**Background**

Fabrication shops that weld frames, brackets and tubular parts need a six-axis robot arm to carry an arc-welding torch. The torch's stiff lead snags on clamps and drags the torch off the seam. The arm stands on its own pedestal among existing welding tables. About 600 a year are needed.

**Goals**

- Carry 6 kg at the tool flange, with load moments of 10 N m about the wrist's bending axis and 4 N m about the flange's axis.
- Nominal reach 1500 mm, within 10 mm, from the upright base axis to the wrist centre.
- At least 180°/s on every axis; swing 150° and bend the wrist 90°, each way.
- Repeat a position within ±0.1 mm.
- Guide a torch lead up to 30 mm thick so that it stays clear of fixtures.
- Carry a wire feeder of up to 8 kg on the arm, on four M6 screws at 112 × 72 mm.

**Constraints**

- The arm's foot stands 400 mm above the floor. Four M16 site anchors lie on a 500 mm square.
- Arm and pedestal together weigh at most 260 kg. The folded arm is lifted by crane.
- Tool interface: ISO 9409-1-50-4-M6.
- Drives and controller stand in a separate 220 V cabinet.
- The arm must not drop when power fails, and must know its position after 4000 hours switched off.
- If control fails at full swing speed, the swing must still be stopped just past its range.
- Weld spatter, fume and grinding dust are constant.

---

## What the reach and the feeder ask of the shoulder

My static case is the arm stretched level with 6 kg on the flange. I estimate 24 kg for the lower arm, 25 for the elbow with its drives, 12 for the forearm and 6 for the wrist. Everything beyond the elbow axis then puts about 190 N m on J3. J2 holds 190 + 49 × 9.81 × 0.58 + 24 × 9.81 × 0.22 = 521 N m. The feeder sits about 0.8 m out in that pose and adds 63 N m, which makes 584. It grows a little with the forearm tipped lower, as the elbow and feeder lie above the line from J3 to the wrist.

Swinging, the stretched arm with its motor's rotor counts for about 100 kg m². At 202°/s that is some 620 J; I size the emergency stop for 640 J.

## Keeping the torch lead on the centre line

The lead can hang outside the arm or run through it. Outside, a 30 mm lead needs a free loop for every turn of the wrist, and that loop is what catches on clamps. So it runs through: a 48 mm guard tube in J4, then past the forearm, then a 32 mm sleeve in J6 and the flange's 31.5 mm bore.

A forked wrist would hold the torch from both sides. The drive side alone reaches 177 mm from the centre line, so a symmetrical fork would be 354 mm wide. I hang the wrist on the left only; the right side ends at 62 mm.

The J6 motor cannot sit on the J6 axis, because the lead is there. It lies in the forearm beside the J5 motor. Its belt turns a shaft through the hollow J5 reducer, mitre gears turn that motion down, and a 36 to 76 tooth spur pair drives the hollow J6 reducer. The price is that J5 also turns J6's drive, which the controller must correct.

## Links and their metals

J2 lies 170 mm forward and 495 mm above the foot. The lower arm is 580 mm long. The wrist centre lies 715 mm along and 215 mm above J3.

Base, turret and lower arm are ductile iron; the elbow, forearm and wrist are A356-T6. With the feeder on, J2 has at most 16 N m in hand, about 1.5 kg at the forearm. An iron forearm casting would weigh 2.6 times as much and use that up.

The lower arm stands about 180 mm left of the forearm's line, so the weight beyond it also twists it. It is therefore a closed box with 6 mm walls, cored through two 46 mm holes. A rib under the shoulder hood closes the turret into a box too, which takes J1's torque.

At 600 a year sand casting suits these shapes. It asks for 1° of draft, core openings and machined seats. Thin plates are laser-cut and round pieces turned; the junction box, J4 cover, J6 ring and stop block are milled. The spur pair is hobbed and case-hardened, and the rubber buffer and liner are moulded. The pedestal is a rolled 324 mm column welded between two plates.

## Six drives against their loads

J1 to J3 use cycloidal reducers, whose own bearings carry the links. J4 to J6 use hollow strain wave units at 50 to 1.

| Axis | Needs | Rated / peak | Speed |
|---|---|---|---|
| J1 | acceleration | 600 / 1500 N m | 202°/s |
| J2 | at least 584 N m | 600 / 1500 N m | 198°/s |
| J3 | about 207 N m with feeder | 230 / 610 N m | 198°/s |
| J4 | about 30 N m | 88 / 265 N m | 296°/s |
| J5 | about 15 N m | 24 / 66 N m | 198°/s |
| J6 | 4 N m | 14 / 47 N m | 247°/s |

J1's 600 N m brings 100 kg m² to full speed in about 0.6 s. The J3 reducer, rated 245 N m, would be overloaded at J2, so J2 shares J1's 784 N m size and 2 kW motor. The fastest motor is J4's: 296 × 50 × 2 / 6 = 4930 rpm, under its 5000 limit.

At J5 the seals matter. The 150 W motor gives 0.48 × 2.5 = 1.2 N m at the reducer's input, and I allow 0.6 of that for drag. The rest, times 50 and 0.8, is 24 N m.

Round pilots centre the links at the reducer outputs. Diamond pins only set the angle, so the two fits do not fight.

## Stopping a runaway swing

A block on the turret meets a rubber buffer on a 22 mm steel pin about 1° past the ±165° range. A rigid stop would pass a far higher force into the castings, so the pin is meant to bend. At a mean flow stress of 440 MPa it bends at 22³/6 × 440 = 780 N m, or 22 to 30 kN depending on where the block bears. Taking 640 J bends it about 47°. The block would ride over it at about 55°. The pin is renewed after such a blow.

## Leads, earth and memory

Two connectors at the base's rear carry power and signals. The harness winds round the column inside the base, which gives it length for the swing, and rises through a split gland. Conduits of 48 and 34 mm bridge shoulder and elbow. The wrist motors' leads cross J4 in a 17 mm sleeve at the top of the guard tube. That leaves 30.7 mm for the torch lead.

An earth lead joins the links in turn, from base to forearm. A lithium AA cell in the base feeds the six absolute encoders with 0.3 mA; at 2.4 Ah it lasts 8000 hours.

## Building it and getting back in

The turret, with its J1 reducer and motor, is lowered on the base and screwed from below. The base then goes on the pedestal, followed by the connector plate and stop, the J2 drive, the lower arm, the elbow, the forearm and the finished wrist. Belts go on while their motors are slid in. Each pair of zero plates is completed after calibration.

A hand hole in the column, 220 mm high, reaches the J1 drain plug and carrier screws. The wrist's leads unplug at the elbow so that the endless J4 belt can be changed; the torch lead must come out too. Three M12 taps for eye bolts surround the mass centre of the folded arm. The eye bolts come out before it runs.

## Checked against the brief

- **Payload and moments:** met statically without the feeder, by the estimated loads above: 521 of J2's 600 N m, 15 of J5's 24 and 4 of J6's 14.
- **Reach:** met; 170 + 580 + √(715² + 215²) = 1497 mm.
- **Speed and travel:** met; 198°/s at the slowest axis, swing ±165°, wrist 105° up and 110° down.
- **Repeatability:** to be tested. I estimate that the base's floor tilts 0.35 mrad under 1000 N m, or 0.5 mm at full reach, so path accuracy under acceleration needs the same test.
- **Torch lead:** met for size, with 0.7 mm to spare beside the wrist leads while J4 is straight. At ±150° the two wind round each other; if they bind in the test, the sleeve and the leads that fill it must be made slimmer. Between J4 and the wrist the lead runs in the open beside the forearm, so its clearance from fixtures there is to be tested, and so is its wear.
- **Feeder:** met for the M6 pattern. The load is to be tested, because J2 then runs at 97% of its rating or more and the masses are estimates. The worst forearm angle must be worked out with weighed parts before release, and the elbow lightened if J2 passes 600 N m.
- **Foot height and anchors:** met, 400 mm and 500 mm square.
- **Mass:** met by estimate; 158.5 + 73 = 231.5 kg.
- **Lifting:** provided for by the three taps; balance to be tested. The slings pull the eye bolts sideways, so their side rating must be checked against the mass.
- **Tool interface:** met for the screw circle, the 31.5 mm bore, the pin hole and the 63 mm outside diameter, on which some tools centre; a 70 mm boss would not enter them. The boss stands 4 mm high. The flange screws' counterbores notch its rim, but leave about 260° of it to centre on.
- **220 V supply:** met; all six motors are 220 V types, fed from the cabinet.
- **Power failure:** every motor has a brake; holding is to be tested with the feeder on. J2's needs at least 584 / 129 = 4.5 N m, a rating still to be specified.
- **Position memory:** met by calculation, 8000 hours with a fresh cell.
- **Runaway swing:** missed if the motor still drives after the block strikes, as the pin then has too little bend and the arm could swing past it and hurt someone; without drive the pin has little in reserve, and is to be tested. It must be made thicker before release, to take J1's 1500 N m as well as the 640 J; it then loads the base's boss and the turret's stop block harder, so all three have to be worked out together. J2 to J6 have no hard stops and rely on controller and brakes; this stays open until J2 and J3 get stops or safety-rated limits.
- **Spatter and dust:** the reducers are sealed and the wrist leads sleeved, but four motors stand exposed. To be tested, once their enclosure rating is specified.
- **600 a year:** the processes suit it; foundry capacity for 7 × 600 = 4200 castings is to be confirmed.

The model does not yet have the changes called for above: it still has the 22 mm stop pin with its present base boss and stop block, and J2 and J3 have neither stops nor safety-rated limits.

design.py (build123d, millimetres) builds the pieces and their assembly, and ends with product, the parts list, where each made piece names the folder of its shop programs. Its other words: bodies: what moves as one, the first standing still; joins: how the copies of a body hold; joints: a tree, each at 0 in the pose drawn; couples: gears, screws, belts and cables; cables: drawn only; order: each copy with the way it comes from, and how far; show: about six seconds of the product at work; stands: false if it is held, hung or bolted down; mounted: what a wall, door or bench holds; carries: the load of its use; yearly: how many are made in a year; spec: the ratings, loads, sizes and flows of such a product; drives: what moves each axis; tools: tool points with their payload. Part 1 of 4:

FILE: design.py
"""Six-axis arc-welding robot with a hollow wrist, on its pedestal."""
import functools
import math
from typing import NamedTuple

from build123d import *

# ---------------------------------------------------------------- axes
J2_FORWARD, J2_HEIGHT = 170, 495  # from the J1 axis and the foot's underside
ARM_LENGTH = 580  # J2 to J3
J4_RISE, FOREARM_LENGTH = 215, 715  # J3 to the J4 line, and along it to the wrist centre
ARM_LEAN, FOREARM_PITCH = 61, 2  # transport pose: lower arm back from upright, forearm up from level
DRAFT, CAST_EDGE = 1, 3  # of the sand castings
FIT, WIDE_FIT = 0.02, 0.07  # play of a pilot, and of one over 100 across, taken off the shaft
GRIP, WIDE_GRIP = 0.01, 0.02  # of the wrist's ball bearings, and of the drive tube's, in their seats and on their journals
PIN_GRIP = 0.02  # of a diamond pin's ground shank, p6, in its reamed hole, H7
LEAD = 0.5  # lead-in chamfer of seats and pilots
BREAK = 0.4  # chamfer of cut edges that a hand meets
KEY_PLAY = 0.02  # at each flank of a motor's key: DIN 6885, key h9 in a keyway D10
PITCH = {3: 0.5, 4: 0.7, 5: 0.8, 6: 1, 8: 1.25, 10: 1.5, 12: 1.75, 16: 2}
CLEAR = {3: 3.4, 4: 4.5, 5: 5.5, 6: 6.6, 8: 9, 10: 11, 12: 13.5, 16: 18}
HEAD = {3: (5.5, 2.5), 4: (7, 3), 5: (8.5, 4), 6: (10, 5), 8: (13, 6), 10: (16, 8), 12: (18, 10)}  # ISO 4762: head, key
SINK = {3: 6, 4: 7.5, 5: 9.5, 6: 11, 8: 15, 10: 18, 12: 20}  # counterbores
UP = (Align.CENTER, Align.CENTER, Align.MIN)


def spigot_for(seat):
    return seat - (WIDE_FIT if seat > 100 else FIT)


def polar(r, angle):
    return r * math.cos(math.radians(angle)), r * math.sin(math.radians(angle))


def circle_of(d, count, start=0):
    return [polar(d / 2, start + 360 * k / count) for k in range(count)]


def corners(u, v):
    return [(u, v), (-u, v), (-u, -v), (u, -v)]


def facing(way, *origin):
    """A plane that looks along a signed axis. Its x is the next axis in turn: y for X, z for Y, x for Z."""
    axis, sign = "XYZ".index(way[1]), 1 if way[0] == "+" else -1
    return Plane(origin, x_dir=[k == (axis + 1) % 3 for k in range(3)], z_dir=[sign * (k == axis) for k in range(3)])


UNDERSIDE = facing("-Z", 0, 0, 0)


class Holes(NamedTuple):
    """Holes that enter the plane at its points. Kind: drill, tap, ream or flat (flat-bottomed). Sink: a counterbore's diameter and depth. Mouth: the chamfer where they enter."""
    plane: Plane
    points: list
    d: float
    depth: float
    kind: str = "drill"
    sink: tuple = (0, 0)
    through: bool = False
    fine: float = 0
    mouth: float = 0

    @property
    def pitch(self):
        return self.fine or PITCH[self.d]

    def seats(self, lift=0):
        """Where screw heads bear: in the counterbores, or lifted by what they clamp."""
        return [self.plane.location * Pos(u, v, lift - self.sink[1]) for u, v in self.points]

    def threads(self):
        return [{"male": False, "d": self.d, "pitch": self.pitch, "from": list(a.position), "to": list(b.position)} for a, b in zip(self.seats(), self.seats(-self.depth))]

    @property
    def drilled(self):
        """Diameter and full depth of the drill that goes first."""
        if self.kind == "tap":
            return round((self.d - self.pitch) * 20 + 0.01) / 20, self.depth + 3 * self.pitch
        return (self.d - 0.2, self.depth + 1) if self.kind == "ream" else (self.d, self.depth)


def screw_holes(plane, points, size, depth, sunk=0):
    return Holes(plane, points, CLEAR[size], depth, "drill", (SINK[size], sunk) if sunk else (0, 0), True)


def dowel_hole(plane, points, dowel, kind="ream"):
    return Holes(plane, points, dowel[0], dowel[1] / 2, kind)


def diamond_place(holes, centre=(0, 0)):
    """Where a diamond pin stands in the last of these holes, relieved toward the pilot or round dowel that centres the joint."""
    u, v = holes.points[-1]
    return holes.seats(-holes.depth)[-1] * Rot(Z=math.degrees(math.atan2(v - centre[1], u - centre[0])))


EARTH_BOSS = (14, 2)  # faced, and left bare of paint


def earth_tap(wall, thick):
    """Through a boss on a wall, for an earth lug whose tail lies along the plane's y."""
    return Holes(wall.offset(EARTH_BOSS[1]), [(0, 0)], 5, thick + EARTH_BOSS[1], "tap", through=True)


def round_boss(plane, d, height):
    """A drafted boss whose top is the plane."""
    return turned([(0, 0), (d / 2, 0), (d / 2 + height / 20, -height), (0, -height)], plane)


def earth_boss(tap):
    return round_boss(tap.plane, EARTH_BOSS[0], EARTH_BOSS[1] + 1)


def drill(*patterns):
    """Cuts hole patterns into the part being built."""
    for holes in patterns:
        first, reach = holes.drilled
        outline = [(0, 0), (holes.d / 2, 0), (holes.d / 2, -holes.depth), (0, -holes.depth)]
        if not holes.through and holes.kind != "flat":
            outline[3:] = [(first / 2, -holes.depth), (first / 2, -reach)] * (first < holes.d) + [(0, -reach - first / 2 * math.tan(math.radians(20)))]
        if holes.sink[0]:
            outline[1:2] = [(holes.sink[0] / 2, 0), (holes.sink[0] / 2, -holes.sink[1]), (holes.d / 2, -holes.sink[1])]
        if holes.mouth:
            outline[1:2] = [(outline[1][0] + holes.mouth, 0), (outline[1][0], -holes.mouth)]
        with Locations(*[holes.plane.location * Pos(u, v) for u, v in holes.points]):
            add(turned(outline), mode=Mode.SUBTRACT)


class Seat(NamedTuple):
    """A bored seat that enters the plane at its origin."""
    plane: Plane
    d: float
    depth: float


def bore(*seats):
    """Cuts seats, each with its lead-in, into the part being built."""
    for plane, d, depth in seats:
        add(turned([(0, 0), (d / 2 + LEAD, 0), (d / 2, -LEAD), (d / 2, -depth), (0, -depth)], plane), mode=Mode.SUBTRACT)


def outline_of(points, plane=Plane.XY):
    """A sketch through corners (u, v), or (u, v, radius) where one is rounded."""
    with BuildSketch(plane) as sketch:
        twice_area = sum(a[0] * b[1] - a[1] * b[0] for a, b in zip(points, [*points[1:], points[0]]))
        Polygon(*[p[:2] for p in (points if twice_area > 0 else points[::-1])], align=None)
        for u, v, radius in (p for p in points if len(p) == 3):
            fillet(sketch.vertices().sort_by_distance((u, v))[0], radius)
    return sketch.sketch


def turned(points, plane=Plane.XY):
    """The solid that a half section (radius, height) sweeps about the plane's normal."""
    with BuildPart() as solid:
        revolve(outline_of(points, Plane(plane.origin, x_dir=plane.x_dir, z_dir=-plane.y_dir)), Axis(plane.origin, plane.z_dir))
    return solid.part


def drafted(sketch, ahead, behind=0, draft=DRAFT):
    """A sketch on the parting, extruded with draft along its normal and against it."""
    face = sketch.face()
    with BuildPart() as solid:
        for start, length in ((face, ahead), (-face, behind)):
            if length:
                add(Solid.extrude_taper(start, start.normal_at() * length, draft))
    return solid.part


def rod(plane, d, length, mode=Mode.ADD):
    """A cylinder from the plane along its normal, or against it if the length is negative."""
    with Locations(plane.offset(min(length, 0))):
        Cylinder(d / 2, abs(length), align=UP, mode=mode)


def waisted(plane, first, second, length, waist, inset=0):
    """Two round ends along the plane's x, joined by hollow flanks that are tangent to both."""
    a, b = waist + first, waist + second
    along = (a * a - b * b + length**2) / (2 * length)
    centre, far = Vector(along, math.sqrt(a * a - along * along)), Vector(length, 0)
    start, end = centre / a * (first - inset), far + (centre - far) / b * (second - inset)
    with BuildSketch(plane) as outline:
        with BuildLine():
            ThreePointArc(start, (inset - first, 0), (start.X, -start.Y))
            RadiusArc((start.X, -start.Y), (end.X, -end.Y), waist + inset)
            ThreePointArc((end.X, -end.Y), (length + second - inset, 0), end)
            RadiusArc(end, start, waist + inset)
        make_face()
    return outline.sketch


def edges_between(part, first, second):
    """The edges where faces of two kinds meet."""
    others = {edge for face in part.faces() if second(face) and not first(face) for edge in face.edges()}
    return [edge for face in part.faces() if first(face) for edge in face.edges() if edge in others]


def ring_outline(inner, outer, low, high, edge=LEAD):
    a, b = inner / 2, outer / 2
    return [(a + edge, low), (b - edge, low), (b, low + edge), (b, high - edge), (b - edge, high), (a + edge, high), (a, high - edge), (a, low + edge)]


# ---------------------------------------------------------------- bought drives
class Motor(NamedTuple):
    """AC servo with brake and absolute encoder. The mounting face is z = 0, the shaft points to -z."""
    side: float
    flange: float
    body: float
    cap: float
    pilot: float
    pcd: float
    screw: int
    shaft: float
    reach: float
    key: float
    spigot: float = 3


MOTOR_130 = Motor(130, 12, 167, 44, 110, 145, 8, 22, 55, 6, 6)
MOTOR_80 = Motor(80, 10, 162, 10, 70, 90, 6, 19, 35, 6)
MOTOR_60 = Motor(60, 8, 104, 32, 50, 70, 5, 14, 30, 5)
MOTOR_40 = Motor(40, 5, 103, 25, 30, 46, 4, 8, 25, 0)


class Cycloid(NamedTuple):
    """Two-stage cycloidal reducer with its own main bearings. The output face is z = 0, the motor lies toward +z."""
    flange_d: float
    pilot: float
    output: float
    flange: tuple
    length: float
    motor_at: float
    pcd: float
    screw: int
    output_pcd: float
    output_screw: int
    sleeve: float
    motor: Motor


RV_190 = Cycloid(189, 160, 140, (18, 42), 76, 96, 175, 8, 96, 12, 34, MOTOR_130)  # the compact series, size 80
RV_133 = Cycloid(133, 113, 94, (18, 36), 64, 82, 123, 5, 72, 10, 28, MOTOR_80)  # the compact series, size 25
CASE_SCREWS, OUTPUT_SCREWS = 16, 8
OUTPUT_RECESS, MOTOR_WALL, OUTPUT_WEB, MOTOR_SCREW = 3, 18, 20, 20
RING_CORD, RING_GROOVE = 2.5, (3.4, 2)  # O-rings, and their grooves' width and depth
PILOT_CORD, PILOT_GLAND = 1.5, (2.1, 1.15)  # the O-ring round the pilot of a motor or of the J6 reducer, and its rebate under the flange
OUTPUT_RING, GEAR_TIP, RV_DOWEL = 46, 14, (8, 20)


class Wave(NamedTuple):
    """Closed hollow strain wave unit with a crossed roller bearing. Its flange seats on z = 0, the output looks to +z."""
    flange_d: float
    flange: float
    pcd: float
    screw: int
    body: float
    depth: float
    out: float
    bore: float
    output: float
    output_pcd: float
    output_screw: int
    input_d: float
    input_pcd: float
    input_screw: int
    input_end: float


WAVE_J4 = Wave(175, 14, 158, 6, 140, 40, 30, 55, 118, 96, 6, 82, 72, 4, 48)
WAVE_J5 = Wave(115, 9, 102, 4, 90, 27.5, 21, 29, 76, 57, 4, 42, 35.5, 3, 34.5)
WAVE_J6 = WAVE_J5._replace(flange_d=124, flange=11, pcd=112, screw=6, bore=41, output_pcd=66, input_d=54, input_pcd=47.5)  # the large-bore series, for the torch's lead
WAVE_SCREWS, INPUT_SCREWS, WAVE_RECESS, WAVE_DOWEL = 12, 6, 2, (4, 12)


def motor_points(m):
    return circle_of(m.pcd, 4, 45)[:: 1 if m.key else 2]


def case_points(rv):
    return circle_of(rv.pcd, CASE_SCREWS)


def output_points(rv):
    return circle_of(rv.output_pcd, OUTPUT_SCREWS)


def wave_dowel_point(w, clock=0):
    return [polar(w.output_pcd / 2, 105 + clock)]


def dowel_point(rv):
    return [polar(rv.output_pcd / 2 + 4, 180 / OUTPUT_SCREWS)]


class CycloidMount(NamedTuple):
    """What a casting offers a reducer's case and its motor."""
    case_seat: Seat
    case_taps: Holes
    motor_seat: Seat
    motor_taps: Holes
    grease: Holes

    @property
    def gland(self):
        """The rebate of the motor's O-ring."""
        return Holes(self.motor_seat.plane, [(0, 0)], self.motor_seat.d + 2 * PILOT_GLAND[0], PILOT_GLAND[1], "flat")

    @property
    def pilot_seat(self):
        """The motor's seat, from the rebate's floor."""
        return Seat(self.motor_seat.plane.offset(-PILOT_GLAND[1]), self.motor_seat.d, self.motor_seat.depth - PILOT_GLAND[1])


def mirrored(points):
    """Points of a plane, as seen from its other side."""
    return [(u, -v) for u, v in points]


def turned_over(plane):
    return Plane(plane.origin, x_dir=plane.x_dir, z_dir=-plane.z_dir)


def case_mount(rv, at, grease_angle):
    seat, pad, m = turned_over(at.offset(rv.flange[1])), at.offset(rv.motor_at), rv.motor
    return CycloidMount(Seat(seat, rv.pilot, rv.motor_at - rv.flange[1] - MOTOR_WALL), Holes(seat, mirrored(case_points(rv)), rv.screw, max(2.5 * rv.screw, 14), "tap"),
                        Seat(pad, m.pilot, MOTOR_WALL), Holes(pad, motor_points(m), m.screw, MOTOR_SCREW - m.flange + 2, "tap"),  # blind, so that no grease passes the seal
                        Holes(pad, [polar(m.side / 2 + 9, grease_angle)], 8, MOTOR_WALL, "tap", through=True))


class OutputMount(NamedTuple):
    """What a casting offers a reducer's carrier."""
    seat: Seat
    screws: Holes
    dowel: Holes
    drain: Holes


def output_mount(rv, at):
    back = turned_over(at.offset(-OUTPUT_WEB))
    return OutputMount(Seat(at.offset(OUTPUT_RECESS), rv.output, OUTPUT_RECESS), screw_holes(back, mirrored(output_points(rv)), rv.output_screw, OUTPUT_WEB),
                       dowel_hole(at, dowel_point(rv), RV_DOWEL), Holes(back, [(0, 0)], 8, OUTPUT_WEB, "tap", through=True))


# ---------------------------------------------------------------- pedestal
PEDESTAL_HEIGHT, PLATE, SOLE = 400, 12, 20  # the top plate's and the floor plate's thickness
FLOOR_PLATE, ANCHOR_SQUARE = 560, 500
COLUMN_D, COLUMN_WALL, COLUMN_HOLE, COLUMN_HEIGHT = 324, 6, 220, PEDESTAL_HEIGHT - PLATE - SOLE
HAND_HOLE = (54, 220, 20)  # at the rear, for the J1 drain plug and carrier screws: degrees wide, height, corner
# ---------------------------------------------------------------- base
FOOT, FOOT_THICK, FOOT_CORNER = 400, 20, 40
RELIEF_WIDTH, RELIEF_DEPTH, FLOOR_THICK = 120, 5, 8
BOLT_FAR, BOLT_NEAR = 170, 130
DRUM_R, DRUM_TOP, DRUM_WALL = 170, 244, 7
J1_OUTPUT_Z = 194
POST_R, POST_ROOT = (88, 78), 62  # the column under the reducer, at its root and top; the floor is a cone that rises to its root
PANEL_BOX, PANEL_Y, PANEL_Z = (186, 196), 210, 108  # connector box: width and height, its foot, its middle
PANEL_WINDOW, PANEL_SIZE, PANEL_WALL = (140, 124), (172, 156, 6), 10
STOP_Y, STOP_SEAT_Z, STOP_BOSS = 186, 212, 64  # the stop pin stands in a boss of this width
STOP_PIN, STOP_DEPTH = (22, 78), 32
STOP_BUFFER = ((22, 173), (29, 201))  # half width and y of its inner and outer corners; the block meets its flanks squarely, 1 degree past the range

J1_AT = facing("+Z", 0, 0, J1_OUTPUT_Z)
J1_OUTPUT = output_mount(RV_190, J1_AT)
FOOT_TOP = facing("+Z", 0, 0, FOOT_THICK)
FOOT_HOLES = Holes(FOOT_TOP, corners(BOLT_FAR, BOLT_NEAR) + corners(BOLT_NEAR, BOLT_FAR), CLEAR[16], FOOT_THICK, "drill", (34, 3), True, mouth=BREAK)
FOOT_DOWELS = Holes(UNDERSIDE, corners(BOLT_FAR, BOLT_FAR), 8, FOOT_THICK, "ream", through=True, mouth=BREAK)
FOOT_MOUTHS = [Holes(FOOT_TOP.offset(-holes.sink[1]), holes.points, holes.d, 1, "flat", mouth=BREAK) for holes in (FOOT_HOLES, FOOT_DOWELS)]  # both kinds are countersunk from above
PANEL_FACE = Plane((0, PANEL_Y - (PANEL_Z - RELIEF_DEPTH) * math.tan(math.radians(DRAFT)), PANEL_Z), x_dir=(-1, 0, 0), z_dir=(0, *polar(1, DRAFT)))
PANEL_TAPS = Holes(PANEL_FACE, corners(78, 70) + [(78, 0), (-78, 0)], 5, PANEL_WALL, "tap", through=True)
LOOP_R, CLIP = 124, (38, 15, 28)  # the harness winds round the column; its clip's bore, width and tail
CLIP_TAP = Holes(facing("+Y", -56, 92, 128), [(0, 0)], 6, 12, "tap")  # reached through the connector plate's window
STOP_SOCKET = Seat(facing("+Z", 0, STOP_Y, STOP_SEAT_Z), STOP_PIN[0], STOP_DEPTH)


def drum_radius(z):
    return DRUM_R + (DRUM_TOP - z) * math.tan(math.radians(DRAFT))


@functools.cache
def base_skin():
    with BuildPart() as skin:
        with BuildSketch(Plane.XY.offset(RELIEF_DEPTH)) as foot:
            RectangleRounded(FOOT, FOOT, FOOT_CORNER)
        extrude(amount=FOOT_THICK - RELIEF_DEPTH, taper=2)
        fillet(skin.faces().sort_by(Axis.Z)[-1].edges(), 4)
        add(drafted(foot.sketch, 0, RELIEF_DEPTH, 2))
        for turn in (0, 90):  # the foot stands on its four corners
            Box(RELIEF_WIDTH, 2 * FOOT, RELIEF_DEPTH, rotation=(0, 0, turn), align=UP, mode=Mode.SUBTRACT)
        root = drum_radius(FOOT_THICK)
        add(turned([(0, FOOT_THICK - 2), (root + 12, FOOT_THICK - 2), (root + 12, FOOT_THICK), (root, FOOT_THICK, 8), (DRUM_R, DRUM_TOP), (0, DRUM_TOP)]))
        box = outline_of([(-PANEL_BOX[0] / 2, 130), (PANEL_BOX[0] / 2, 130), (PANEL_BOX[0] / 2, PANEL_Y, 8), (-PANEL_BOX[0] / 2, PANEL_Y, 8)], Plane.XY.offset(RELIEF_DEPTH))
        add(drafted(box, PANEL_BOX[1] - RELIEF_DEPTH))
        half, back, end = STOP_BOSS / 2, STOP_BUFFER[0][1], PANEL_FACE.origin.Y - 1.6
        add(drafted(outline_of([(-half, 150), (half, 150), (half, end, 6), (-half, end, 6)], Plane.XY.offset(PANEL_BOX[1] - 1)), STOP_SEAT_Z - PANEL_BOX[1] + 1))  # boss of the stop pin
        add(drafted(outline_of([(-20, 160), (20, 160), (20, back), (-20, back)], Plane.XY.offset(STOP_SEAT_Z)), DRUM_TOP - STOP_SEAT_Z - 6))  # a flat keeps the buffer from turning
    return skin.part


@functools.cache
def base_rooms():
    """The cable room round the column, and the hollow under it."""
    rim, top, web = (drum_radius(FOOT_THICK) - DRUM_WALL, FOOT_THICK + 4), J1_OUTPUT_Z + OUTPUT_RECESS, J1_OUTPUT_Z - OUTPUT_WEB
    with BuildPart() as cables:
        add(turned([(0, top), (POST_R[1], top, 3), (POST_R[0], POST_ROOT, 16), (*rim, 4), (DRUM_R - DRUM_WALL, DRUM_TOP), (DRUM_R - DRUM_WALL, DRUM_TOP + 30), (0, DRUM_TOP + 30)]))
        with BuildSketch(PANEL_FACE.offset(-70)):
            RectangleRounded(*PANEL_WINDOW, 12)
        extrude(amount=75)
        for lift, depth in ((0, 36), (4, 58)):  # the box's room steps up over the floor
            with BuildSketch(PANEL_FACE.offset(-PANEL_WALL)), Locations((0, lift)):
                RectangleRounded(PANEL_BOX[0] - 2 * DRUM_WALL - 4, PANEL_SIZE[1] + 4 - 2 * lift, 6)
            extrude(amount=-depth)
        with BuildSketch(PANEL_FACE.offset(-PANEL_WALL)):  # the stop pin's boss reaches down to the window
            with Locations((0, PANEL_WINDOW[1] / 2 + 22)):
                RectangleRounded(44, 40, 8)
        extrude(amount=-32, mode=Mode.SUBTRACT)
        add(round_boss(CLIP_TAP.plane, 18, 44), mode=Mode.SUBTRACT)
    under = turned([(0, -5), (DRUM_R - 6, -5), (DRUM_R - 8, rim[1] - FLOOR_THICK + 1, 4), (POST_R[0] - DRUM_WALL - 1, POST_ROOT - FLOOR_THICK + 3, 22), (POST_R[1] - DRUM_WALL - 1, web, 6), (0, web)])
    return cables.part, under


def make_base():
    with BuildPart() as base:
        add(base_skin())
        add(base_rooms(), mode=Mode.SUBTRACT)
        bore(J1_OUTPUT.seat, STOP_SOCKET)
        drill(*J1_OUTPUT[1:], FOOT_HOLES, FOOT_DOWELS, *FOOT_MOUTHS, PANEL_TAPS, CLIP_TAP)
    return base.part


# ---------------------------------------------------------------- turret
BAND_R, BAND_Z = 171, (DRUM_TOP + 1.5, 283.5)
DECK_Z, DECK_UNDER = 287, 278
WALL_R, WALL, WALL_LEFT, WALL_RIGHT = 160, 8, -94, 141
WALL_TOP = [(WALL_LEFT, 416), (-30, 420), (4, 378, 60), (95, 349, 200), (WALL_RIGHT, 322)]  # x, z
CHEEK, CHEEK_THICK = [(-122, DECK_Z - 4), (122, DECK_Z - 4), (122, 392, 16), (-100, 555), (-122, 480)], 12  # y, z
HOOD_R, HOOD_WALL, HOOD_RIM = 104, 8, 4
J2_OUTPUT_X = -148
J1_BOSS_R, J1_PAD = 100, (136, 128)
HARNESS_HOLE, HARNESS_R, HARNESS_ANGLE, GLAND_EAR = 44, 126, 75, 33
HARNESS_AT = polar(HARNESS_R, HARNESS_ANGLE)
STOP_BLOCK, STOP_TAB = (40, 22, 30), (52, 6, 18)  # wide, deep, high
STOP_BLOCK_Z, STOP_PAD_Y = 238, -173
STOP_TENON, TENON_Z = (20, 32), 258.5  # the block's tenon takes the blow, and its screws the moment about the tenon
RIB_X, RIB_Y, RIB_TOP, RIB_THICK, RIB_WINDOW = -18, -70, 470, 9, (56, 32)  # a rib runs back from the hood's rim and turns to the cheek
LIFTING_BOSS, LIFTING_POINTS = (28, 10), [(-40, 440), (75, 405), (10, 324)]  # y and z of three taps for eye bolts DIN 580 M12, round the centre of mass in the transport pose and clear of the lower arm and the conduit

J2_AT = Plane((J2_OUTPUT_X, -J2_FORWARD, J2_HEIGHT), x_dir=(0, 0, -1), z_dir=(1, 0, 0))
J1_MOUNT, J2_MOUNT = case_mount(RV_190, J1_AT, 0), case_mount(RV_190, J2_AT, 180)
STOP_PAD = facing("-Y", 0, STOP_PAD_Y, STOP_BLOCK_Z + STOP_BLOCK[2] + STOP_TAB[2] / 2 - 3)
STOP_TAPS = Holes(STOP_PAD, [(0, -15), (0, 0), (0, 15)], 6, 12, "tap")
STOP_MORTISE = Holes(facing("-Y", 0, STOP_PAD_Y, TENON_Z), [(0, 0)], STOP_TENON[0], STOP_TENON[1] + 1, "ream", through=True)
LIFTING_TAPS = [Holes(plane, [(0, 0)], 12, thick + LIFTING_BOSS[1], "tap", through=True) for plane, thick in
                (*((facing("-X", WALL_LEFT - LIFTING_BOSS[1], *at), CHEEK_THICK) for at in LIFTING_POINTS[:2]), (facing("+X", WALL_RIGHT, *LIFTING_POINTS[2]), WALL))]
TURRET_OUTLET = facing("-X", WALL_LEFT - 3, 84, 342)  # where the conduit leaves
BIG_FITTING, SMALL_FITTING = (68, 48, 40), (56, 34, 28)  # flange, conduit, bore


def fitting_taps(plane, fitting, depth):
    return Holes(plane, corners(fitting[0] / 2 - 6, fitting[0] / 2 - 6), 5, depth, "tap", through=True)


def fitting_hole(plane, fitting, depth):
    """Wide enough for a plug to pass beside the other leads."""
    return Holes(plane, [(0, 0)], fitting[2] + 8, depth, "flat", through=True)


def fitting_pad(plane, fitting, height):
    with BuildSketch(plane.offset(-height)) as pad:
        RectangleRounded(fitting[0] + 4, fitting[0] + 4, 8)
    return drafted(pad.sketch, height, draft=3)


TURRET_FITTING = (fitting_hole(TURRET_OUTLET, BIG_FITTING, CHEEK_THICK + 3), fitting_taps(TURRET_OUTLET, BIG_FITTING, CHEEK_THICK + 3))


def wall_plan(inset, z):
    with BuildSketch(Plane.XY.offset(z)) as plan:
        Circle(WALL_R - inset)
        left, right = WALL_LEFT + (CHEEK_THICK if inset else 0), WALL_RIGHT - inset
        with Locations(((left + right) / 2, 0)):
            Rectangle(right - left, 2 * BAND_R, mode=Mode.INTERSECT)
        fillet(plan.vertices(), 6)
    return plan.sketch


def hood_skin():
    seat, rim = RV_190.flange[1], HOOD_RIM - J2_OUTPUT_X
    return turned([(0, seat), (HOOD_R - 2, seat, 2), (HOOD_R, rim, 2), (0, rim)], J2_AT)


def hood_rib():
    """With the cheek, wall, deck and hood it makes a closed box, which takes J1's torque. The window holds the core."""
    front, rim, left = 2 - WALL_R, HOOD_RIM - 2, WALL_LEFT + 2
    plan = [(rim, front), (RIB_X, RIB_Y, 16), (left, RIB_Y), (left, RIB_Y - RIB_THICK), (RIB_X - RIB_THICK + 2, RIB_Y - RIB_THICK, 8), (rim - RIB_THICK, front)]
    with BuildPart() as rib:
        extrude(outline_of(plan, Plane.XY.offset(DECK_Z - 1)), amount=RIB_TOP - DECK_Z)
        with BuildSketch(facing("-Y", RIB_X - 34, RIB_Y, DECK_Z + 68)):
            SlotOverall(*RIB_WINDOW)
        extrude(amount=RIB_THICK, mode=Mode.SUBTRACT)
    return rib.part


@functools.cache
def turret_skin():
    with BuildPart() as throat:  # the wall flares out under the hood
        add(turned([(WALL_R - 4, 310), (WALL_R - 1, 310), (WALL_R + 1, 384, 42), (WALL_R + 36, 400), (WALL_R + 36, 408), (WALL_R - 4, 408)]))
        extrude(outline_of([(WALL_LEFT + 3, -90), (2, -90), (2, -170), (0.5, -220), (WALL_LEFT + 6, -220)]), amount=J2_HEIGHT, mode=Mode.INTERSECT)
    with BuildPart() as skin:
        extrude(wall_plan(0, DECK_Z - 4), amount=150)
        extrude(outline_of([(WALL_LEFT - 1, DECK_Z - 5), (WALL_LEFT - 1, WALL_TOP[0][1]), *WALL_TOP[1:], (WALL_RIGHT + 1, WALL_TOP[-1][1]), (WALL_RIGHT + 1, DECK_Z - 5)], Plane.XZ), amount=BAND_R, both=True, mode=Mode.INTERSECT)
        add(turned([(0, BAND_Z[0]), (BAND_R, BAND_Z[0]), (BAND_R, BAND_Z[1], 4), (J1_BOSS_R - 20, DECK_Z), (0, DECK_Z)]))
        fillet(edges_between(skin.part, lambda f: f.geom_type == GeomType.CONE, lambda f: f.center().Z > DECK_Z), 5)
        extrude(wall_plan(WALL, DECK_Z), amount=150, mode=Mode.SUBTRACT)
        add(drafted(outline_of(CHEEK, Plane.YZ.offset(WALL_LEFT + CHEEK_THICK)), 0, CHEEK_THICK))
        add(drafted(outline_of([(-68, 315), (68, 315), (68, 322), (6, 348, 14), (-68, 322)], Plane.YZ.offset(WALL_RIGHT - WALL)), WALL))  # crest of the right wall
        add(hood_skin())
        add(throat.part)
        add(fitting_pad(TURRET_OUTLET, BIG_FITTING, 4))
        with BuildSketch(STOP_PAD):
            RectangleRounded(STOP_TAB[2] + 2, STOP_TAB[0] + 6, 3)
            Rectangle(STOP_PAD.origin.Z - BAND_Z[0], STOP_BLOCK[0] - 2, align=(Align.MAX, Align.CENTER))
        extrude(amount=-16)
        add(hood_rib())
        add([round_boss(tap.plane, LIFTING_BOSS[0], LIFTING_BOSS[1] + 1) for tap in LIFTING_TAPS[:2]])
        add(round_boss(turned_over(LIFTING_TAPS[2].plane.offset(-LIFTING_TAPS[2].depth)), LIFTING_BOSS[0], LIFTING_BOSS[1] + 1))
        add(earth_boss(TURRET_EARTH))
        with BuildSketch(J1_MOUNT.motor_seat.plane):  # motor pad, with an ear for the grease plug
            RectangleRounded(*J1_PAD, 14)
            with Locations(J1_MOUNT.grease.points):
                Circle(11)
        extrude(amount=-8)
        rod(J1_MOUNT.case_seat.plane, 2 * J1_BOSS_R, -12)
    return skin.part


@functools.cache
def turret_rooms():
    """The ring that the cables sweep under the deck, and the hood's mouth."""
    low, inner = BAND_Z[0] - 20, BAND_R - WALL
    end = STOP_PAD_Y + STOP_MORTISE.depth
    with BuildPart() as ring:
        add(turned([(J1_BOSS_R, low), (inner, low), (inner, 262), (inner - 8, 266), (inner - 8, DECK_UNDER, 5), (J1_BOSS_R, DECK_UNDER, 6)]))
        extrude(outline_of([(-22, -BAND_R), (22, -BAND_R), (22, end, 8), (-22, end, 8)], Plane.XY.offset(DECK_UNDER)), amount=BAND_Z[0] - 5 - DECK_UNDER, mode=Mode.SUBTRACT)  # boss of the stop's tenon
    mouth = turned([(0, RV_190.motor_at), (HOOD_R - HOOD_WALL - 1.5, RV_190.motor_at, 4), (HOOD_R - HOOD_WALL, HOOD_RIM - J2_OUTPUT_X + 20), (0, HOOD_RIM - J2_OUTPUT_X + 20)], J2_AT)
    return ring.part, mouth


def mount_case(mount):
    bore(mount.case_seat, mount.pilot_seat)
    drill(mount.gland, mount.case_taps, mount.motor_taps, mount.grease)


HARNESS_WAY = Holes(facing("-Z", 0, 0, DECK_UNDER - 8), mirrored([HARNESS_AT]), HARNESS_HOLE, 20, "flat", through=True)
DECK_TAPS = Holes(Plane((*HARNESS_AT, DECK_Z), x_dir=polar(1, HARNESS_ANGLE + 90), z_dir=(0, 0, 1)), circle_of(2 * GLAND_EAR, 2), 5, DECK_Z - DECK_UNDER, "tap", through=True)
TURRET_EARTH = earth_tap(Plane((*polar(132, 38), DECK_Z), x_dir=polar(1, 60), z_dir=(0, 0, 1)), DECK_Z - DECK_UNDER)
FIXTURE_HOLES = Holes(facing("-Z", 0, 0, DECK_UNDER), mirrored([polar(128, a) for a in (-70, 20, 110)]), 8, DECK_Z - DECK_UNDER, through=True)


def make_turret():
    with BuildPart() as turret:
        add(turret_skin())
        add(turret_rooms(), mode=Mode.SUBTRACT)
        mount_case(J1_MOUNT)
        mount_case(J2_MOUNT)
        drill(STOP_TAPS, STOP_MORTISE, *LIFTING_TAPS, HARNESS_WAY, DECK_TAPS, TURRET_EARTH, FIXTURE_HOLES, *TURRET_FITTING)
    return turret.part


# ---------------------------------------------------------------- lower arm: origin on J2, z toward J3
ARM_HUB_R, ARM_HEAD_R, ARM_WAIST_R = 80, 60, 5000
ARM_OUTER, ARM_INNER, ARM_PARTING, ARM_HUB_OUTER = -205, -153, -166, -181
ARM_WALL, ARM_EDGE = 6, 9
J3_OUTPUT_X = -130
CORE_HOLE, CORE_HOLES_AT = 46, (204, 432)
ARM_ROOM, ARM_LEADS_Y = (100, 500), 21
ARM_J2, ARM_J3 = facing("+X", J2_OUTPUT_X, 0, 0), facing("+X", J3_OUTPUT_X, 0, ARM_LENGTH)
J2_OUTPUT, J3_OUTPUT = output_mount(RV_190, ARM_J2), output_mount(RV_133, ARM_J3)
ARM_INLET = Plane((ARM_OUTER - 4, ARM_LEADS_Y, 140), x_dir=(0, 0, -1), z_dir=(-1, 0, 0))  # each fitting points along its x
ARM_OUTLET = Plane((ARM_OUTER - 4, ARM_LEADS_Y, 460), x_dir=(0, 1, 0), z_dir=(-1, 0, 0))
ARM_FITTINGS = [cut(plane, size, ARM_WALL + 4) for plane, size in ((ARM_INLET, BIG_FITTING), (ARM_OUTLET, SMALL_FITTING)) for cut in (fitting_hole, fitting_taps)]
ARM_CLIP = (26, 12, 21)  # the harness's clip and the earth screw are reached through the lower core hole
ARM_CLIP_TAP = Holes(facing("+X", ARM_OUTER + ARM_WALL, ARM_LEADS_Y - ARM_CLIP[2], CORE_HOLES_AT[0] - 6), [(0, 0)], 5, ARM_WALL, "tap", through=True)
ARM_EARTH = earth_tap(facing("+X", ARM_OUTER + ARM_WALL, -14, CORE_HOLES_AT[0] - 3), ARM_WALL)


def arm_outline(inset):
    return waisted(Plane((ARM_PARTING, 0, 0), x_dir=(0, 0, 1), z_dir=(1, 0, 0)), ARM_HUB_R, ARM_HEAD_R, ARM_LENGTH, ARM_WAIST_R, inset)


@functools.cache
def arm_skin():
    end = ARM_LENGTH + ARM_HEAD_R + 5
    side = [(ARM_HUB_OUTER + 3, -ARM_HUB_R - 5), (ARM_INNER, -ARM_HUB_R - 5), (ARM_INNER, 498, 30), (J3_OUTPUT_X - 6, 535, 30), (J3_OUTPUT_X - 6, end), (ARM_OUTER, end), (ARM_OUTER, 0, 120)]
    with BuildPart() as skin:
        add(drafted(arm_outline(2), 45, 45, 2))
        extrude(outline_of(side, Plane.XZ), amount=ARM_HUB_R + 5, both=True, mode=Mode.INTERSECT)
        fillet(edges_between(skin.part, lambda f: abs(f.normal_at().X) > 0.5, bool), ARM_EDGE)
        for at, r in ((ARM_J2, ARM_HUB_R), (ARM_J3, ARM_HEAD_R)):
            rear = ARM_PARTING - 2 - at.origin.X
            add(turned([(0, rear), (r + 0.5, rear, 2), (r - 0.3, OUTPUT_RECESS), (0, OUTPUT_RECESS)], at))
        add(fitting_pad(ARM_INLET, BIG_FITTING, 6))
        add(fitting_pad(ARM_OUTLET, SMALL_FITTING, 6))
    return skin.part


def screw_well(rv, at):
    """The cast well in which the carrier's screw heads lie."""
    r, floor, mouth = rv.output_pcd / 2 + 14, -OUTPUT_WEB, ARM_OUTER - 10 - at.origin.X
    return turned([(0, floor), (r, floor, 3), (r + (floor - mouth) / 25, mouth), (0, mouth)], at)


def grease_pocket(at):
    return turned([(0, -1), (17, -1), (19, 8), (0, 8)], at)


@functools.cache
def arm_room():
    with BuildPart() as room:
        add(drafted(arm_outline(ARM_WALL + 2), ARM_INNER - ARM_PARTING - ARM_WALL, ARM_PARTING - ARM_OUTER - ARM_WALL, 2))
        with Locations((ARM_PARTING, 0, sum(ARM_ROOM) / 2)):
            Box(100, 2 * ARM_HUB_R, ARM_ROOM[1] - ARM_ROOM[0], mode=Mode.INTERSECT)
        fillet([edge for edge in room.edges() if abs(edge.center().X - ARM_PARTING) > 5 and edge.bounding_box().size.X < 1], 4)
        for z in CORE_HOLES_AT:
            add(turned([(0, -ARM_WALL - 2), (CORE_HOLE / 2 + 0.5, -ARM_WALL - 2), (CORE_HOLE / 2 - 1.5, 30), (0, 30)], facing("+X", ARM_INNER, 0, z)))
    return room.part


def make_lower_arm():
    with BuildPart() as arm:
        add(arm_skin())
        add([arm_room(), screw_well(RV_190, ARM_J2), screw_well(RV_133, ARM_J3), grease_pocket(ARM_J2), grease_pocket(ARM_J3)], mode=Mode.SUBTRACT)
        add(earth_boss(ARM_EARTH))
        for mount in (J2_OUTPUT, J3_OUTPUT):
            bore(mount.seat)
            drill(*mount[1:])
        drill(*ARM_FITTINGS, ARM_CLIP_TAP, ARM_EARTH)
    return arm.part


# ---------------------------------------------------------------- elbow: origin on J3, the forearm toward -y
ELBOW_R, ELBOW_LEFT, ELBOW_RIGHT, ELBOW_WALL = 86, -118, 30, 7
NECK_LEFT, NECK_FRONT, GUSSET_FRONT, GUSSET = -62, -122, -182, 9
BOX_RIGHT, BOX_FRONT, BOX_FLOOR, BOX_CHIN = 88, -232, 70, 94
J4_NOSE, J4_NOSE_R, J4_BARREL_R = -245, 96, 82
J4_OUTPUT_Y = -229
CASE_FRONT, CASE_BACK, CASE_R, CASE_RIGHT, CASE_HALF, CASE_RIM = -45, -2, 92, 192, 60, 12
CASE_SWELL, CASE_STEP = 5, 98
FEEDER_PAD, FEEDER_PADS_Y, FEEDER_KG = (136, 40, 95), (-140, -68), 8  # wide, long, above the J4 line; the two pads carry a wire feeder of so many kg at most
FEEDER_CORNER = 6
SIDE_WINDOW, JUNCTION_THICK, JUNCTION_WALL, SIDE_COVER = (152, 34), 25, 10, 6
BELT_PITCH, BELT_PLD, BELT_BACK, GROOVE, GROOVE_EDGE = 5, 0.57, 1.17, (3.2, 2.16), 0.45  # HTD 5M; a groove's edges are rounded for the roots of the belt's teeth
J4_TEETH, J4_BELT = (48, 24), (90, 15)  # driven and driving pulley; the belt's teeth and width


def pitch_radius(teeth):
    return teeth * BELT_PITCH / math.tau


def belt_centres(pulleys, belt_teeth):
    r1, r2 = map(pitch_radius, pulleys)
    centres = belt_teeth * BELT_PITCH / 2
    for _ in range(20):
        a = math.asin((r1 - r2) / centres)
        centres = (belt_teeth * BELT_PITCH - r1 * (math.pi + 2 * a) - r2 * (math.pi - 2 * a)) / (2 * math.cos(a))
    return centres


J4_MOTOR_X = round(belt_centres(J4_TEETH, J4_BELT[0]), 1)
J3_AT = facing("+X", J3_OUTPUT_X, 0, 0)
J3_MOUNT = case_mount(RV_133, J3_AT, 0)
J3_WELL = Seat(facing("-X", ELBOW_LEFT, 0, 0), RV_133.flange_d + 2, J3_MOUNT.case_seat.plane.origin.X - ELBOW_LEFT)
J4_AT = facing("-Y", 0, J4_OUTPUT_Y + WAVE_J4.out, J4_RISE)
J4_WELL = Seat(facing("-Y", 0, J4_NOSE, J4_RISE), 179, J4_AT.origin.Y - J4_NOSE)
J4_SEAT = Seat(J4_AT, WAVE_J4.body, 24)
J4_TAPS = Holes(J4_AT, circle_of(WAVE_J4.pcd, WAVE_SCREWS), WAVE_J4.screw, 18, "tap")
CASE_FACE = facing("+Y", 0, CASE_BACK, J4_RISE)  # its x is up, its y to the right
CASE_POINTS = [polar(CASE_R - CASE_RIM / 2, a) for a in (30, -30, -90, 150, 210)] + [(v * (CASE_HALF - CASE_RIM / 2), u) for u in (115, CASE_RIGHT - 18) for v in (1, -1)]
CASE_TAPS = Holes(CASE_FACE, CASE_POINTS, 5, 12, "tap")
J4_MOTOR_AT = Plane((J4_MOTOR_X, CASE_FRONT, J4_RISE), x_dir=(0, 0, -1), z_dir=(0, -1, 0))
J4_MOTOR_WALL, J4_SLIDE, BELT_TAKE_UP = 7, 4, 2  # a motor slides in to take its belt, and out to tighten it
FEEDER_TOP = facing("+Z", 0, 0, J4_RISE + FEEDER_PAD[2])
FEEDER_TAPS = Holes(FEEDER_TOP, [(x, y) for y in FEEDER_PADS_Y for x in (56, -56)], 6, 12, "tap")
SIDE_FACE = facing("+X", BOX_RIGHT, -138, 124)
JUNCTION = [(90, 28, 4), (-90, 28, 4), (-90, -28, 4), (-44, -50, 4), (90, -50, 4)]  # the junction box follows the chin
SIDE_TAPS = Holes(SIDE_FACE, [(-76, 22.5), (0, 22.5), (84, 22.5), (-84, -23), (-30, -44.5), (84, -44.5)], 4, 10, "tap")
ELBOW_INLET = facing("-X", NECK_LEFT - 3, -150, 112)
ELBOW_FITTING = (fitting_hole(ELBOW_INLET, SMALL_FITTING, ELBOW_WALL + 3), fitting_taps(ELBOW_INLET, SMALL_FITTING, ELBOW_WALL + 5)._replace(through=False))
WRIST_SOCKET, WRIST_SOCKET_AT, WRIST_PLUG_HEIGHT = (38, 3, 29), 52, 32  # the wrist's leads unplug here, so that the J4 belt can be changed: flange, its thickness, body
WRIST_SOCKET_HOLE = Holes(ELBOW_INLET, [(WRIST_SOCKET_AT, 0)], WRIST_SOCKET[2] + 1, ELBOW_WALL + 3, "flat", through=True)
WRIST_SOCKET_TAPS = Holes(ELBOW_INLET, [(WRIST_SOCKET_AT + u, v) for u, v in corners(15, 15)], 3, ELBOW_WALL + 3, "tap", through=True)
WRIST_CLIP = (17, 12, 17)  # one clamps the wrist's leads on each side of J4
ELBOW_CLIP_TAP = Holes(ELBOW_INLET.offset(WRIST_PLUG_HEIGHT - WRIST_CLIP[0] / 2 - 3), [(128, WRIST_CLIP[2])], 5, 10, "tap")
ELBOW_EARTH = earth_tap(Plane((BOX_RIGHT, -140, 94), x_dir=(0, 0, -1), z_dir=(1, 0, 0)), ELBOW_WALL)  # in the junction box


def tangent_point(r, u, v):
    """Where the line from (u, v), passing on the right, touches a circle about the origin."""
    return polar(r, math.degrees(math.atan2(v, u) + math.acos(r / math.hypot(u, v))))


def neck_outline(x, front, top, r):
    touch = tangent_point(r, front, top)
    with BuildSketch(Plane.YZ.offset(x)) as outline:
        with BuildLine():
            ThreePointArc(touch, (0, -r), (r, 0))
            Polyline((r, 0), (r, top - 40), (r - 40, top), (front, top), touch)
        make_face()
        fillet(outline.vertices().filter_by(lambda p: p.X > 0 and p.Y > 1), 25)
        fillet(outline.vertices().sort_by(Axis.X)[0], 3)
    return outline.sketch


def case_outline(inset, y):
    with BuildSketch(facing("+Y", 0, y, J4_RISE)) as outline:
        Circle(CASE_R - inset)
        with Locations((0, (CASE_RIGHT - inset) / 2)):
            Trapezoid(2 * (CASE_HALF + 3 - inset), CASE_RIGHT - inset, 90 - DRAFT)
        fillet(outline.vertices().filter_by(lambda p: p.Y > 40), 11)
    return outline.sketch


@functools.cache
def j4_barrel():
    nose, back = J4_SEAT.plane.origin.Y + J4_SEAT.depth - J4_NOSE, CASE_FRONT + 2 - J4_NOSE
    return turned([(0, 0), (J4_NOSE_R, 0, 3), (J4_NOSE_R, nose - 4, 8), (J4_BARREL_R, nose + 12, 8), (J4_BARREL_R, back), (0, back)], facing("+Y", 0, J4_NOSE, J4_RISE))


def gusset_outline():
    corner = GUSSET_FRONT - 4, BOX_FLOOR + 5
    return [corner, tangent_point(ELBOW_R - 1.5, *corner), (-40, corner[1])]


def belt_case():
    """Drafted in front, and faced where the motor sits."""
    front, step = CASE_FRONT - CASE_SWELL, CASE_FRONT - CASE_SWELL + CASE_STEP * math.tan(math.radians(DRAFT))
    with BuildPart() as case:
        extrude(case_outline(0, front), amount=CASE_BACK - front)
        plan = [(-CASE_STEP, step), (0, front), (CASE_STEP, step), (CASE_STEP, CASE_FRONT), (CASE_RIGHT + 1, CASE_FRONT), (CASE_RIGHT + 1, 0), (-CASE_STEP, 0)]
        extrude(outline_of(plan), amount=2 * J4_RISE, mode=Mode.INTERSECT)
    return case.part


def feeder_pad(middle, faced=True):
    """One of the wire feeder's pads, faced or as cast."""
    top, half = FEEDER_TOP.origin.Z + 3, FEEDER_PAD[1] / 2
    with BuildPart() as pad:
        add(drafted(outline_of([(middle - half, J4_RISE + 20), (middle + half, J4_RISE + 20), (middle + half, top), (middle - half, top)], Plane.YZ), FEEDER_PAD[0] / 2, FEEDER_PAD[0] / 2))
        fillet([edge for edge in pad.edges() if abs(edge.center().X) > half and edge.length > 70], FEEDER_CORNER)
        if faced:
            split(bisect_by=FEEDER_TOP, keep=Keep.BOTTOM)
    return pad.part

@functools.cache
def elbow_skin():
    box = [(BOX_FRONT, J4_RISE, 8), (BOX_FRONT, BOX_CHIN, 12), (GUSSET_FRONT, BOX_FLOOR, 12), (CASE_BACK - 3, BOX_FLOOR, 8), (CASE_BACK - 3, J4_RISE, 8)]
    with BuildPart() as skin:
        add(drafted(outline_of(box, Plane.YZ), BOX_RIGHT, -NECK_LEFT))
        fillet(skin.faces().filter_by(Plane.YZ).edges(), CAST_EDGE)
        add(j4_barrel())
        add(belt_case())
        add(drafted(neck_outline(0, NECK_FRONT - 8, ELBOW_R + 1, ELBOW_R + 0.5), ELBOW_RIGHT, -NECK_LEFT))
        add(turned([(0, ELBOW_LEFT), (ELBOW_R - 8, ELBOW_LEFT), (ELBOW_R - 2.5, ELBOW_LEFT + 8, 6), (ELBOW_R - 1.5, NECK_LEFT + 1), (0, NECK_LEFT + 1)], Plane.YZ))
        for x in (NECK_LEFT, ELBOW_RIGHT - GUSSET):
            extrude(outline_of(gusset_outline(), Plane.YZ.offset(x)), amount=GUSSET)
        add([feeder_pad(y) for y in FEEDER_PADS_Y])
        with BuildSketch(ELBOW_INLET.offset(-4)):
            with Locations((22, 0)):
                RectangleRounded(SMALL_FITTING[0] + 50, SMALL_FITTING[0] + 4, 8)
        extrude(amount=4, taper=3)
        add(round_boss(Plane(ELBOW_CLIP_TAP.seats()[0]), 13, WRIST_PLUG_HEIGHT - 7))
        add(earth_boss(ELBOW_EARTH))
    return skin.part


@functools.cache
def elbow_rooms():
    """The J4 barrel with the wiring box and belt case, and the J3 motor's hood."""
    start = J4_SEAT.plane.origin.Y + J4_SEAT.depth
    box = [(BOX_FRONT + 10, 150), (BOX_FRONT + 10, BOX_CHIN + 4, 5), (GUSSET_FRONT + 2, BOX_FLOOR + 10, 5), (CASE_BACK - 14, BOX_FLOOR + 10, 5), (CASE_BACK - 14, 112, 5), (CASE_FRONT - 4, 112, 5), (CASE_FRONT - 4, 190), (start + 8, 190), (start + 8, 150)]
    with BuildPart() as room:
        extrude(outline_of(box, Plane.YZ.offset(NECK_LEFT + ELBOW_WALL)), amount=BOX_RIGHT - NECK_LEFT - 2 * ELBOW_WALL)
        rod(facing("+Y", 0, BOX_FRONT, J4_RISE), 2 * J4_NOSE_R + 2, start + 7 - BOX_FRONT, Mode.SUBTRACT)
        rod(facing("+Y", 0, start, J4_RISE), 2 * (J4_BARREL_R - ELBOW_WALL), CASE_BACK - start)
        extrude(case_outline(CASE_RIM, CASE_FRONT + J4_MOTOR_WALL), amount=CASE_BACK - CASE_FRONT - J4_MOTOR_WALL)
        with BuildSketch(SIDE_FACE):
            RectangleRounded(*SIDE_WINDOW, 11)
        extrude(amount=-ELBOW_WALL - 4)
    floor = J3_MOUNT.motor_seat.plane.origin.X
    hood = drafted(neck_outline(ELBOW_RIGHT + 1, NECK_FRONT + 12, BOX_FLOOR + 1, ELBOW_R - ELBOW_WALL), 0, ELBOW_RIGHT + 1 - floor)
    return room.part, hood


def motor_slots():
    """The J4 motor slides in these."""
    middle, travel = (0, (BELT_TAKE_UP - J4_SLIDE) / 2), J4_SLIDE + BELT_TAKE_UP
    with BuildSketch(J4_MOTOR_AT) as pilot, Locations(middle):
        SlotCenterToCenter(travel, MOTOR_60.pilot, rotation=90)
    with BuildSketch(J4_MOTOR_AT) as screws, Locations(middle), Locations(motor_points(MOTOR_60)):
        SlotCenterToCenter(travel, CLEAR[MOTOR_60.screw], rotation=90)
    return pilot.sketch, screws.sketch


def make_elbow():
    with BuildPart() as elbow:
        add(elbow_skin())
        add(elbow_rooms(), mode=Mode.SUBTRACT)
        chamfer(elbow.edges().filter_by(lambda e: all(abs(p.Z - FEEDER_TOP.origin.Z) < 1e-3 for p in e.positions([0, 0.5, 1]))), BREAK)
        chamfer(elbow.edges().filter_by(lambda e: e.center().X > CASE_STEP + 1 and all(abs(p.Y - CASE_FRONT) < 1e-3 for p in e.positions([0, 0.5, 1]))), BREAK)
        bore(J3_WELL, J4_WELL, J4_SEAT)
        mount_case(J3_MOUNT)
        for slots in motor_slots():
            extrude(slots, amount=-J4_MOTOR_WALL, mode=Mode.SUBTRACT)
        drill(J4_TAPS, CASE_TAPS, FEEDER_TAPS, SIDE_TAPS, *ELBOW_FITTING, WRIST_SOCKET_HOLE, WRIST_SOCKET_TAPS, ELBOW_CLIP_TAP, ELBOW_EARTH)
    return elbow.part


# ---------------------------------------------------------------- forearm: origin at the wrist centre, J4 along y
BEAM_R, BEAM_LENGTH, BEAM_CLIMB, BEAM_WAIST_R, BEAM_WALL, BEAM_EDGE = 66, 395, 15.5, 2200, 5, 15
BEAM_OPEN, BEAM_FACE, DRUM_FACE, MOTOR_BOX_RIGHT, MOTOR_BOX_FRONT = -164, -85, -83, 25, 322
BEAM_SWELL = (105, -50)  # the inner face starts to swell at this y, and reaches this x at the motor box
FLANGE_FRONT, FLANGE_THICK, FLANGE_R, FLANGE_MOUTH, FLANGE_PCD = 450, 18, 90, 60, 146
FLANGE_ANGLES = [66 - 36 * k for k in range(7)]  # from +x toward +z; the first lies in a pocket of the motor box, the last in one of the web
ROOT_BOX, ROOT_AT, ROOT_WALL, SCREW_POCKET = (68, 102, 105), (66, -29), 6, (15, 48)  # the box that ties the beam to the flange: high, wide, long; its z and x
WEB_X, WEB_THICK, WEB_LOW = (-88, -62), 10, ((135, -22), (FLANGE_FRONT + 6, -58))
COVER_DEPTH, COVER_WALL, COVER_RIM = 13, 4, 7
J5_OUTPUT_X = -78
J5_TEETH, J5_BELT, J6_TEETH, J6_BELT = (40, 16), (176, 9), (16, 16), (185, 9)
J5_MOTOR_X, J6_MOTOR_X, PLATE_SCREW, MOTOR_PLATE = -120, -135, 38, 5
LEAD_SLOT, LEAD_SLOT_FRONT = (20, 60), FLANGE_FRONT - 10  # the wrist motors' leads rise from the bore: width, top; it runs on into the floor of the box


def on_beam(x):
    """A plane that looks left, its x along the beam."""
    return Plane((x, 0, 0), x_dir=(0, *polar(1, BEAM_CLIMB)), z_dir=(-1, 0, 0))


J5_CENTRES, J6_CENTRES = round(belt_centres(J5_TEETH, J5_BELT[0]), 1), round(belt_centres(J6_TEETH, J6_BELT[0]), 1)
J5_AT = facing("+X", J5_OUTPUT_X - WAVE_J5.out, 0, 0)
J5_WELL = Seat(facing("+X", DRUM_FACE, 0, 0), WAVE_J5.flange_d + 2, DRUM_FACE - J5_AT.origin.X)
J5_SEAT = Seat(J5_AT, WAVE_J5.body, 16)
J5_TAPS = Holes(J5_AT, circle_of(WAVE_J5.pcd, WAVE_SCREWS), WAVE_J5.screw, J5_SEAT.depth, "tap", through=True)
FLANGE_BACK = facing("+Y", 0, FLANGE_FRONT + FLANGE_THICK, 0)
FLANGE_POINTS = [polar(FLANGE_PCD / 2, 90 - a) for a in FLANGE_ANGLES]
FLANGE_HOLES = screw_holes(FLANGE_BACK, FLANGE_POINTS, 8, FLANGE_THICK)
FLANGE_PILOT, PILOT_RELIEF = 3, 0.3  # the adapter's pilot stays clear of the seat's floor, so that only the face under the screws bears
FLANGE_SEAT = Seat(FLANGE_BACK, 126, FLANGE_PILOT + PILOT_RELIEF)
FLANGE_BORE = Seat(FLANGE_BACK.offset(-FLANGE_SEAT.depth), FLANGE_MOUTH, FLANGE_THICK - FLANGE_SEAT.depth)
FOREARM_DOWEL = (6, 16)
FLANGE_DOWEL_ANGLE, DOWEL_SLOT = 150, (8, FOREARM_DOWEL[0] + FIT, 8.5)  # length, width and depth of the dowel's slot
COVER_SCREW_R = BEAM_R - 7.5
COVER_POINTS = [(s, side * (COVER_SCREW_R - s * (BEAM_LENGTH - s) / (2 * BEAM_WAIST_R))) for s in (75, 190, 305) for side in (1, -1)] + [polar(COVER_SCREW_R, a) for a in (135, 225)] + [(BEAM_LENGTH + u, v) for u, v in (polar(COVER_SCREW_R, a) for a in (32, -32))]
COVER_TAPS = Holes(on_beam(BEAM_OPEN), COVER_POINTS, 4, 10, "tap")
PLATE_TAPS = [Holes(on_beam(x), [(s, PLATE_SCREW), (s, -PLATE_SCREW)], 5, 12, "tap") for x, s in ((J5_MOTOR_X, J5_CENTRES), (J6_MOTOR_X, J6_CENTRES))]
FOREARM_EARTH = Holes(on_beam(J5_MOTOR_X), [(328, -PLATE_SCREW)], 5, 10, "tap")
FOREARM_CLIP_TAP = Holes(facing("-X", MOTOR_BOX_RIGHT - 12, 396, 71), [(0, 0)], 5, 7, "tap")


def beam_outline(inset, x=BEAM_OPEN):
    return waisted(on_beam(x), BEAM_R, BEAM_R, BEAM_LENGTH, BEAM_WAIST_R, inset)


def beam_body(inset, drum_face):
    """The beam, seen from above: flat at the drum, swelling toward the motor box."""
    swell, front, right = BEAM_SWELL[1] - inset, MOTOR_BOX_FRONT + inset, MOTOR_BOX_RIGHT - inset
    plan = [(BEAM_OPEN - 1, -80), (drum_face, -80), *([(drum_face, 62), (BEAM_FACE - inset, 75)] if inset else []), (BEAM_FACE - inset, BEAM_SWELL[0], 150), (swell, front, 16 + inset), (right, front, 24 - inset), (right, 470), (BEAM_OPEN - 1, 470)]
    with BuildPart() as body:
        add(drafted(beam_outline(inset), 0, MOTOR_BOX_RIGHT - BEAM_OPEN + 5))
        extrude(outline_of(plan), amount=200, both=True, mode=Mode.INTERSECT)
        fillet(edges_between(body.part, lambda f: f.center().X > BEAM_OPEN + 1 and abs(f.normal_at().Z) < 1e-4, bool), BEAM_EDGE - inset)
    return body.part


def root_box(inset, length):
    with BuildPart() as box:
        with BuildSketch(facing("+Y", 0, FLANGE_FRONT - ROOT_BOX[2] + inset, 0)), Locations(ROOT_AT):
            RectangleRounded(ROOT_BOX[0] - 2 * inset, ROOT_BOX[1] - 2 * inset, 12 - inset)
        extrude(amount=length - inset)
    return box.part


def screw_pockets(wall):
    """Round the first and the last of the flange's screws; the web's pocket runs out along its slope."""
    r, pockets = SCREW_POCKET[0] / 2 + wall, zip((FLANGE_POINTS[0], FLANGE_POINTS[-1]), (SCREW_POCKET[1] + wall, ROOT_BOX[2] + 8))
    return [turned([(0, 0), (r, 0), (r, length, r - 1), (0, length)], facing("-Y", x, FLANGE_FRONT, z)) for (z, x), length in pockets]


@functools.cache
def forearm_skin():
    (y0, z0), (y1, z1) = WEB_LOW
    with BuildPart() as web:
        extrude(outline_of([(WEB_X[0], y0), (WEB_X[1], FLANGE_FRONT, 12), (WEB_X[1] + 18, FLANGE_FRONT), (WEB_X[1] + 18, y1), (WEB_X[1] - WEB_THICK - 8, y1), (WEB_X[0] - WEB_THICK, y0)]), amount=100, both=True)
        extrude(outline_of([(y0, z0), (y1, z1), (y1, 75), (y0, 0)], Plane.YZ), amount=120, both=True, mode=Mode.INTERSECT)
    with BuildPart() as skin:
        add(beam_body(0, BEAM_FACE))
        add(turned([(0, 0), (BEAM_R - 3, 0, 2), (BEAM_R - 2.5, -18), (0, -18)], J5_WELL.plane))
        add(web.part)
        add(turned([(0, 0), (FLANGE_R, 0), (FLANGE_R, -FLANGE_THICK, 4), (0, -FLANGE_THICK)], FLANGE_BACK))
        add(root_box(0, ROOT_BOX[2] + 8))
        add(screw_pockets(0), mode=Mode.SUBTRACT)
    return skin.part


@functools.cache
def forearm_room():
    with BuildPart() as room:
        add(beam_body(BEAM_WALL, J5_AT.origin.X - J5_SEAT.depth))
        add(turned([(0, 0), (BEAM_R - BEAM_WALL - 2, 0, 2), (BEAM_R - BEAM_WALL - 1.5, -10), (0, -10)], J5_AT.offset(-J5_SEAT.depth)))  # the drum's floor is flat out to its screws
        add(root_box(ROOT_WALL, ROOT_BOX[2]))
        add([screw_pockets(BEAM_WALL)[0], round_boss(FOREARM_CLIP_TAP.plane, 13, 10)], mode=Mode.SUBTRACT)
        with BuildSketch(COVER_TAPS.plane), Locations(COVER_POINTS):  # bosses of the cover
            Circle(6)
        extrude(amount=-22, mode=Mode.SUBTRACT)
        for taps in (*PLATE_TAPS, FOREARM_EARTH):  # bosses of the motor plates and the earth lug, each tied to its wall
            with BuildSketch(taps.plane.offset(-2)), Locations([(s, t + math.copysign(11, t)) for s, t in taps.points]):
                SlotCenterToCenter(22, 18, rotation=90)
            extrude(amount=-18, mode=Mode.SUBTRACT)
            with BuildSketch(taps.plane), Locations(taps.points):
                Circle(8)
            extrude(amount=-2, mode=Mode.SUBTRACT)
    return room.part


def lead_slot(plane):
    """A slot that rises from inside the J4 bore."""
    start, (width, top) = FLANGE_MOUTH / 2 - LEAD_SLOT[0], LEAD_SLOT
    with BuildSketch(plane) as slot:
        with Locations(((start + top) / 2, 0)):
            SlotOverall(top - start, width)
    return slot.sketch


def dowel_slot():
    """It points at the pilot, so that the dowel clocks the forearm and leaves the centring to the pilot."""
    with BuildSketch(FLANGE_BACK) as slot:
        with PolarLocations(FLANGE_PCD / 2, 1, FLANGE_DOWEL_ANGLE):
            SlotOverall(*DOWEL_SLOT[:2])
    return slot.sketch


def make_forearm():
    with BuildPart() as forearm:
        add(forearm_skin())
        add(forearm_room(), mode=Mode.SUBTRACT)
        bore(J5_WELL, J5_SEAT, FLANGE_SEAT, FLANGE_BORE)
        extrude(lead_slot(FLANGE_BACK), amount=LEAD_SLOT_FRONT - FLANGE_BACK.origin.Y, mode=Mode.SUBTRACT)
        extrude(dowel_slot(), amount=-DOWEL_SLOT[2], mode=Mode.SUBTRACT)
        drill(J5_TAPS, FLANGE_HOLES, COVER_TAPS, *PLATE_TAPS, FOREARM_EARTH, FOREARM_CLIP_TAP)
    return forearm.part
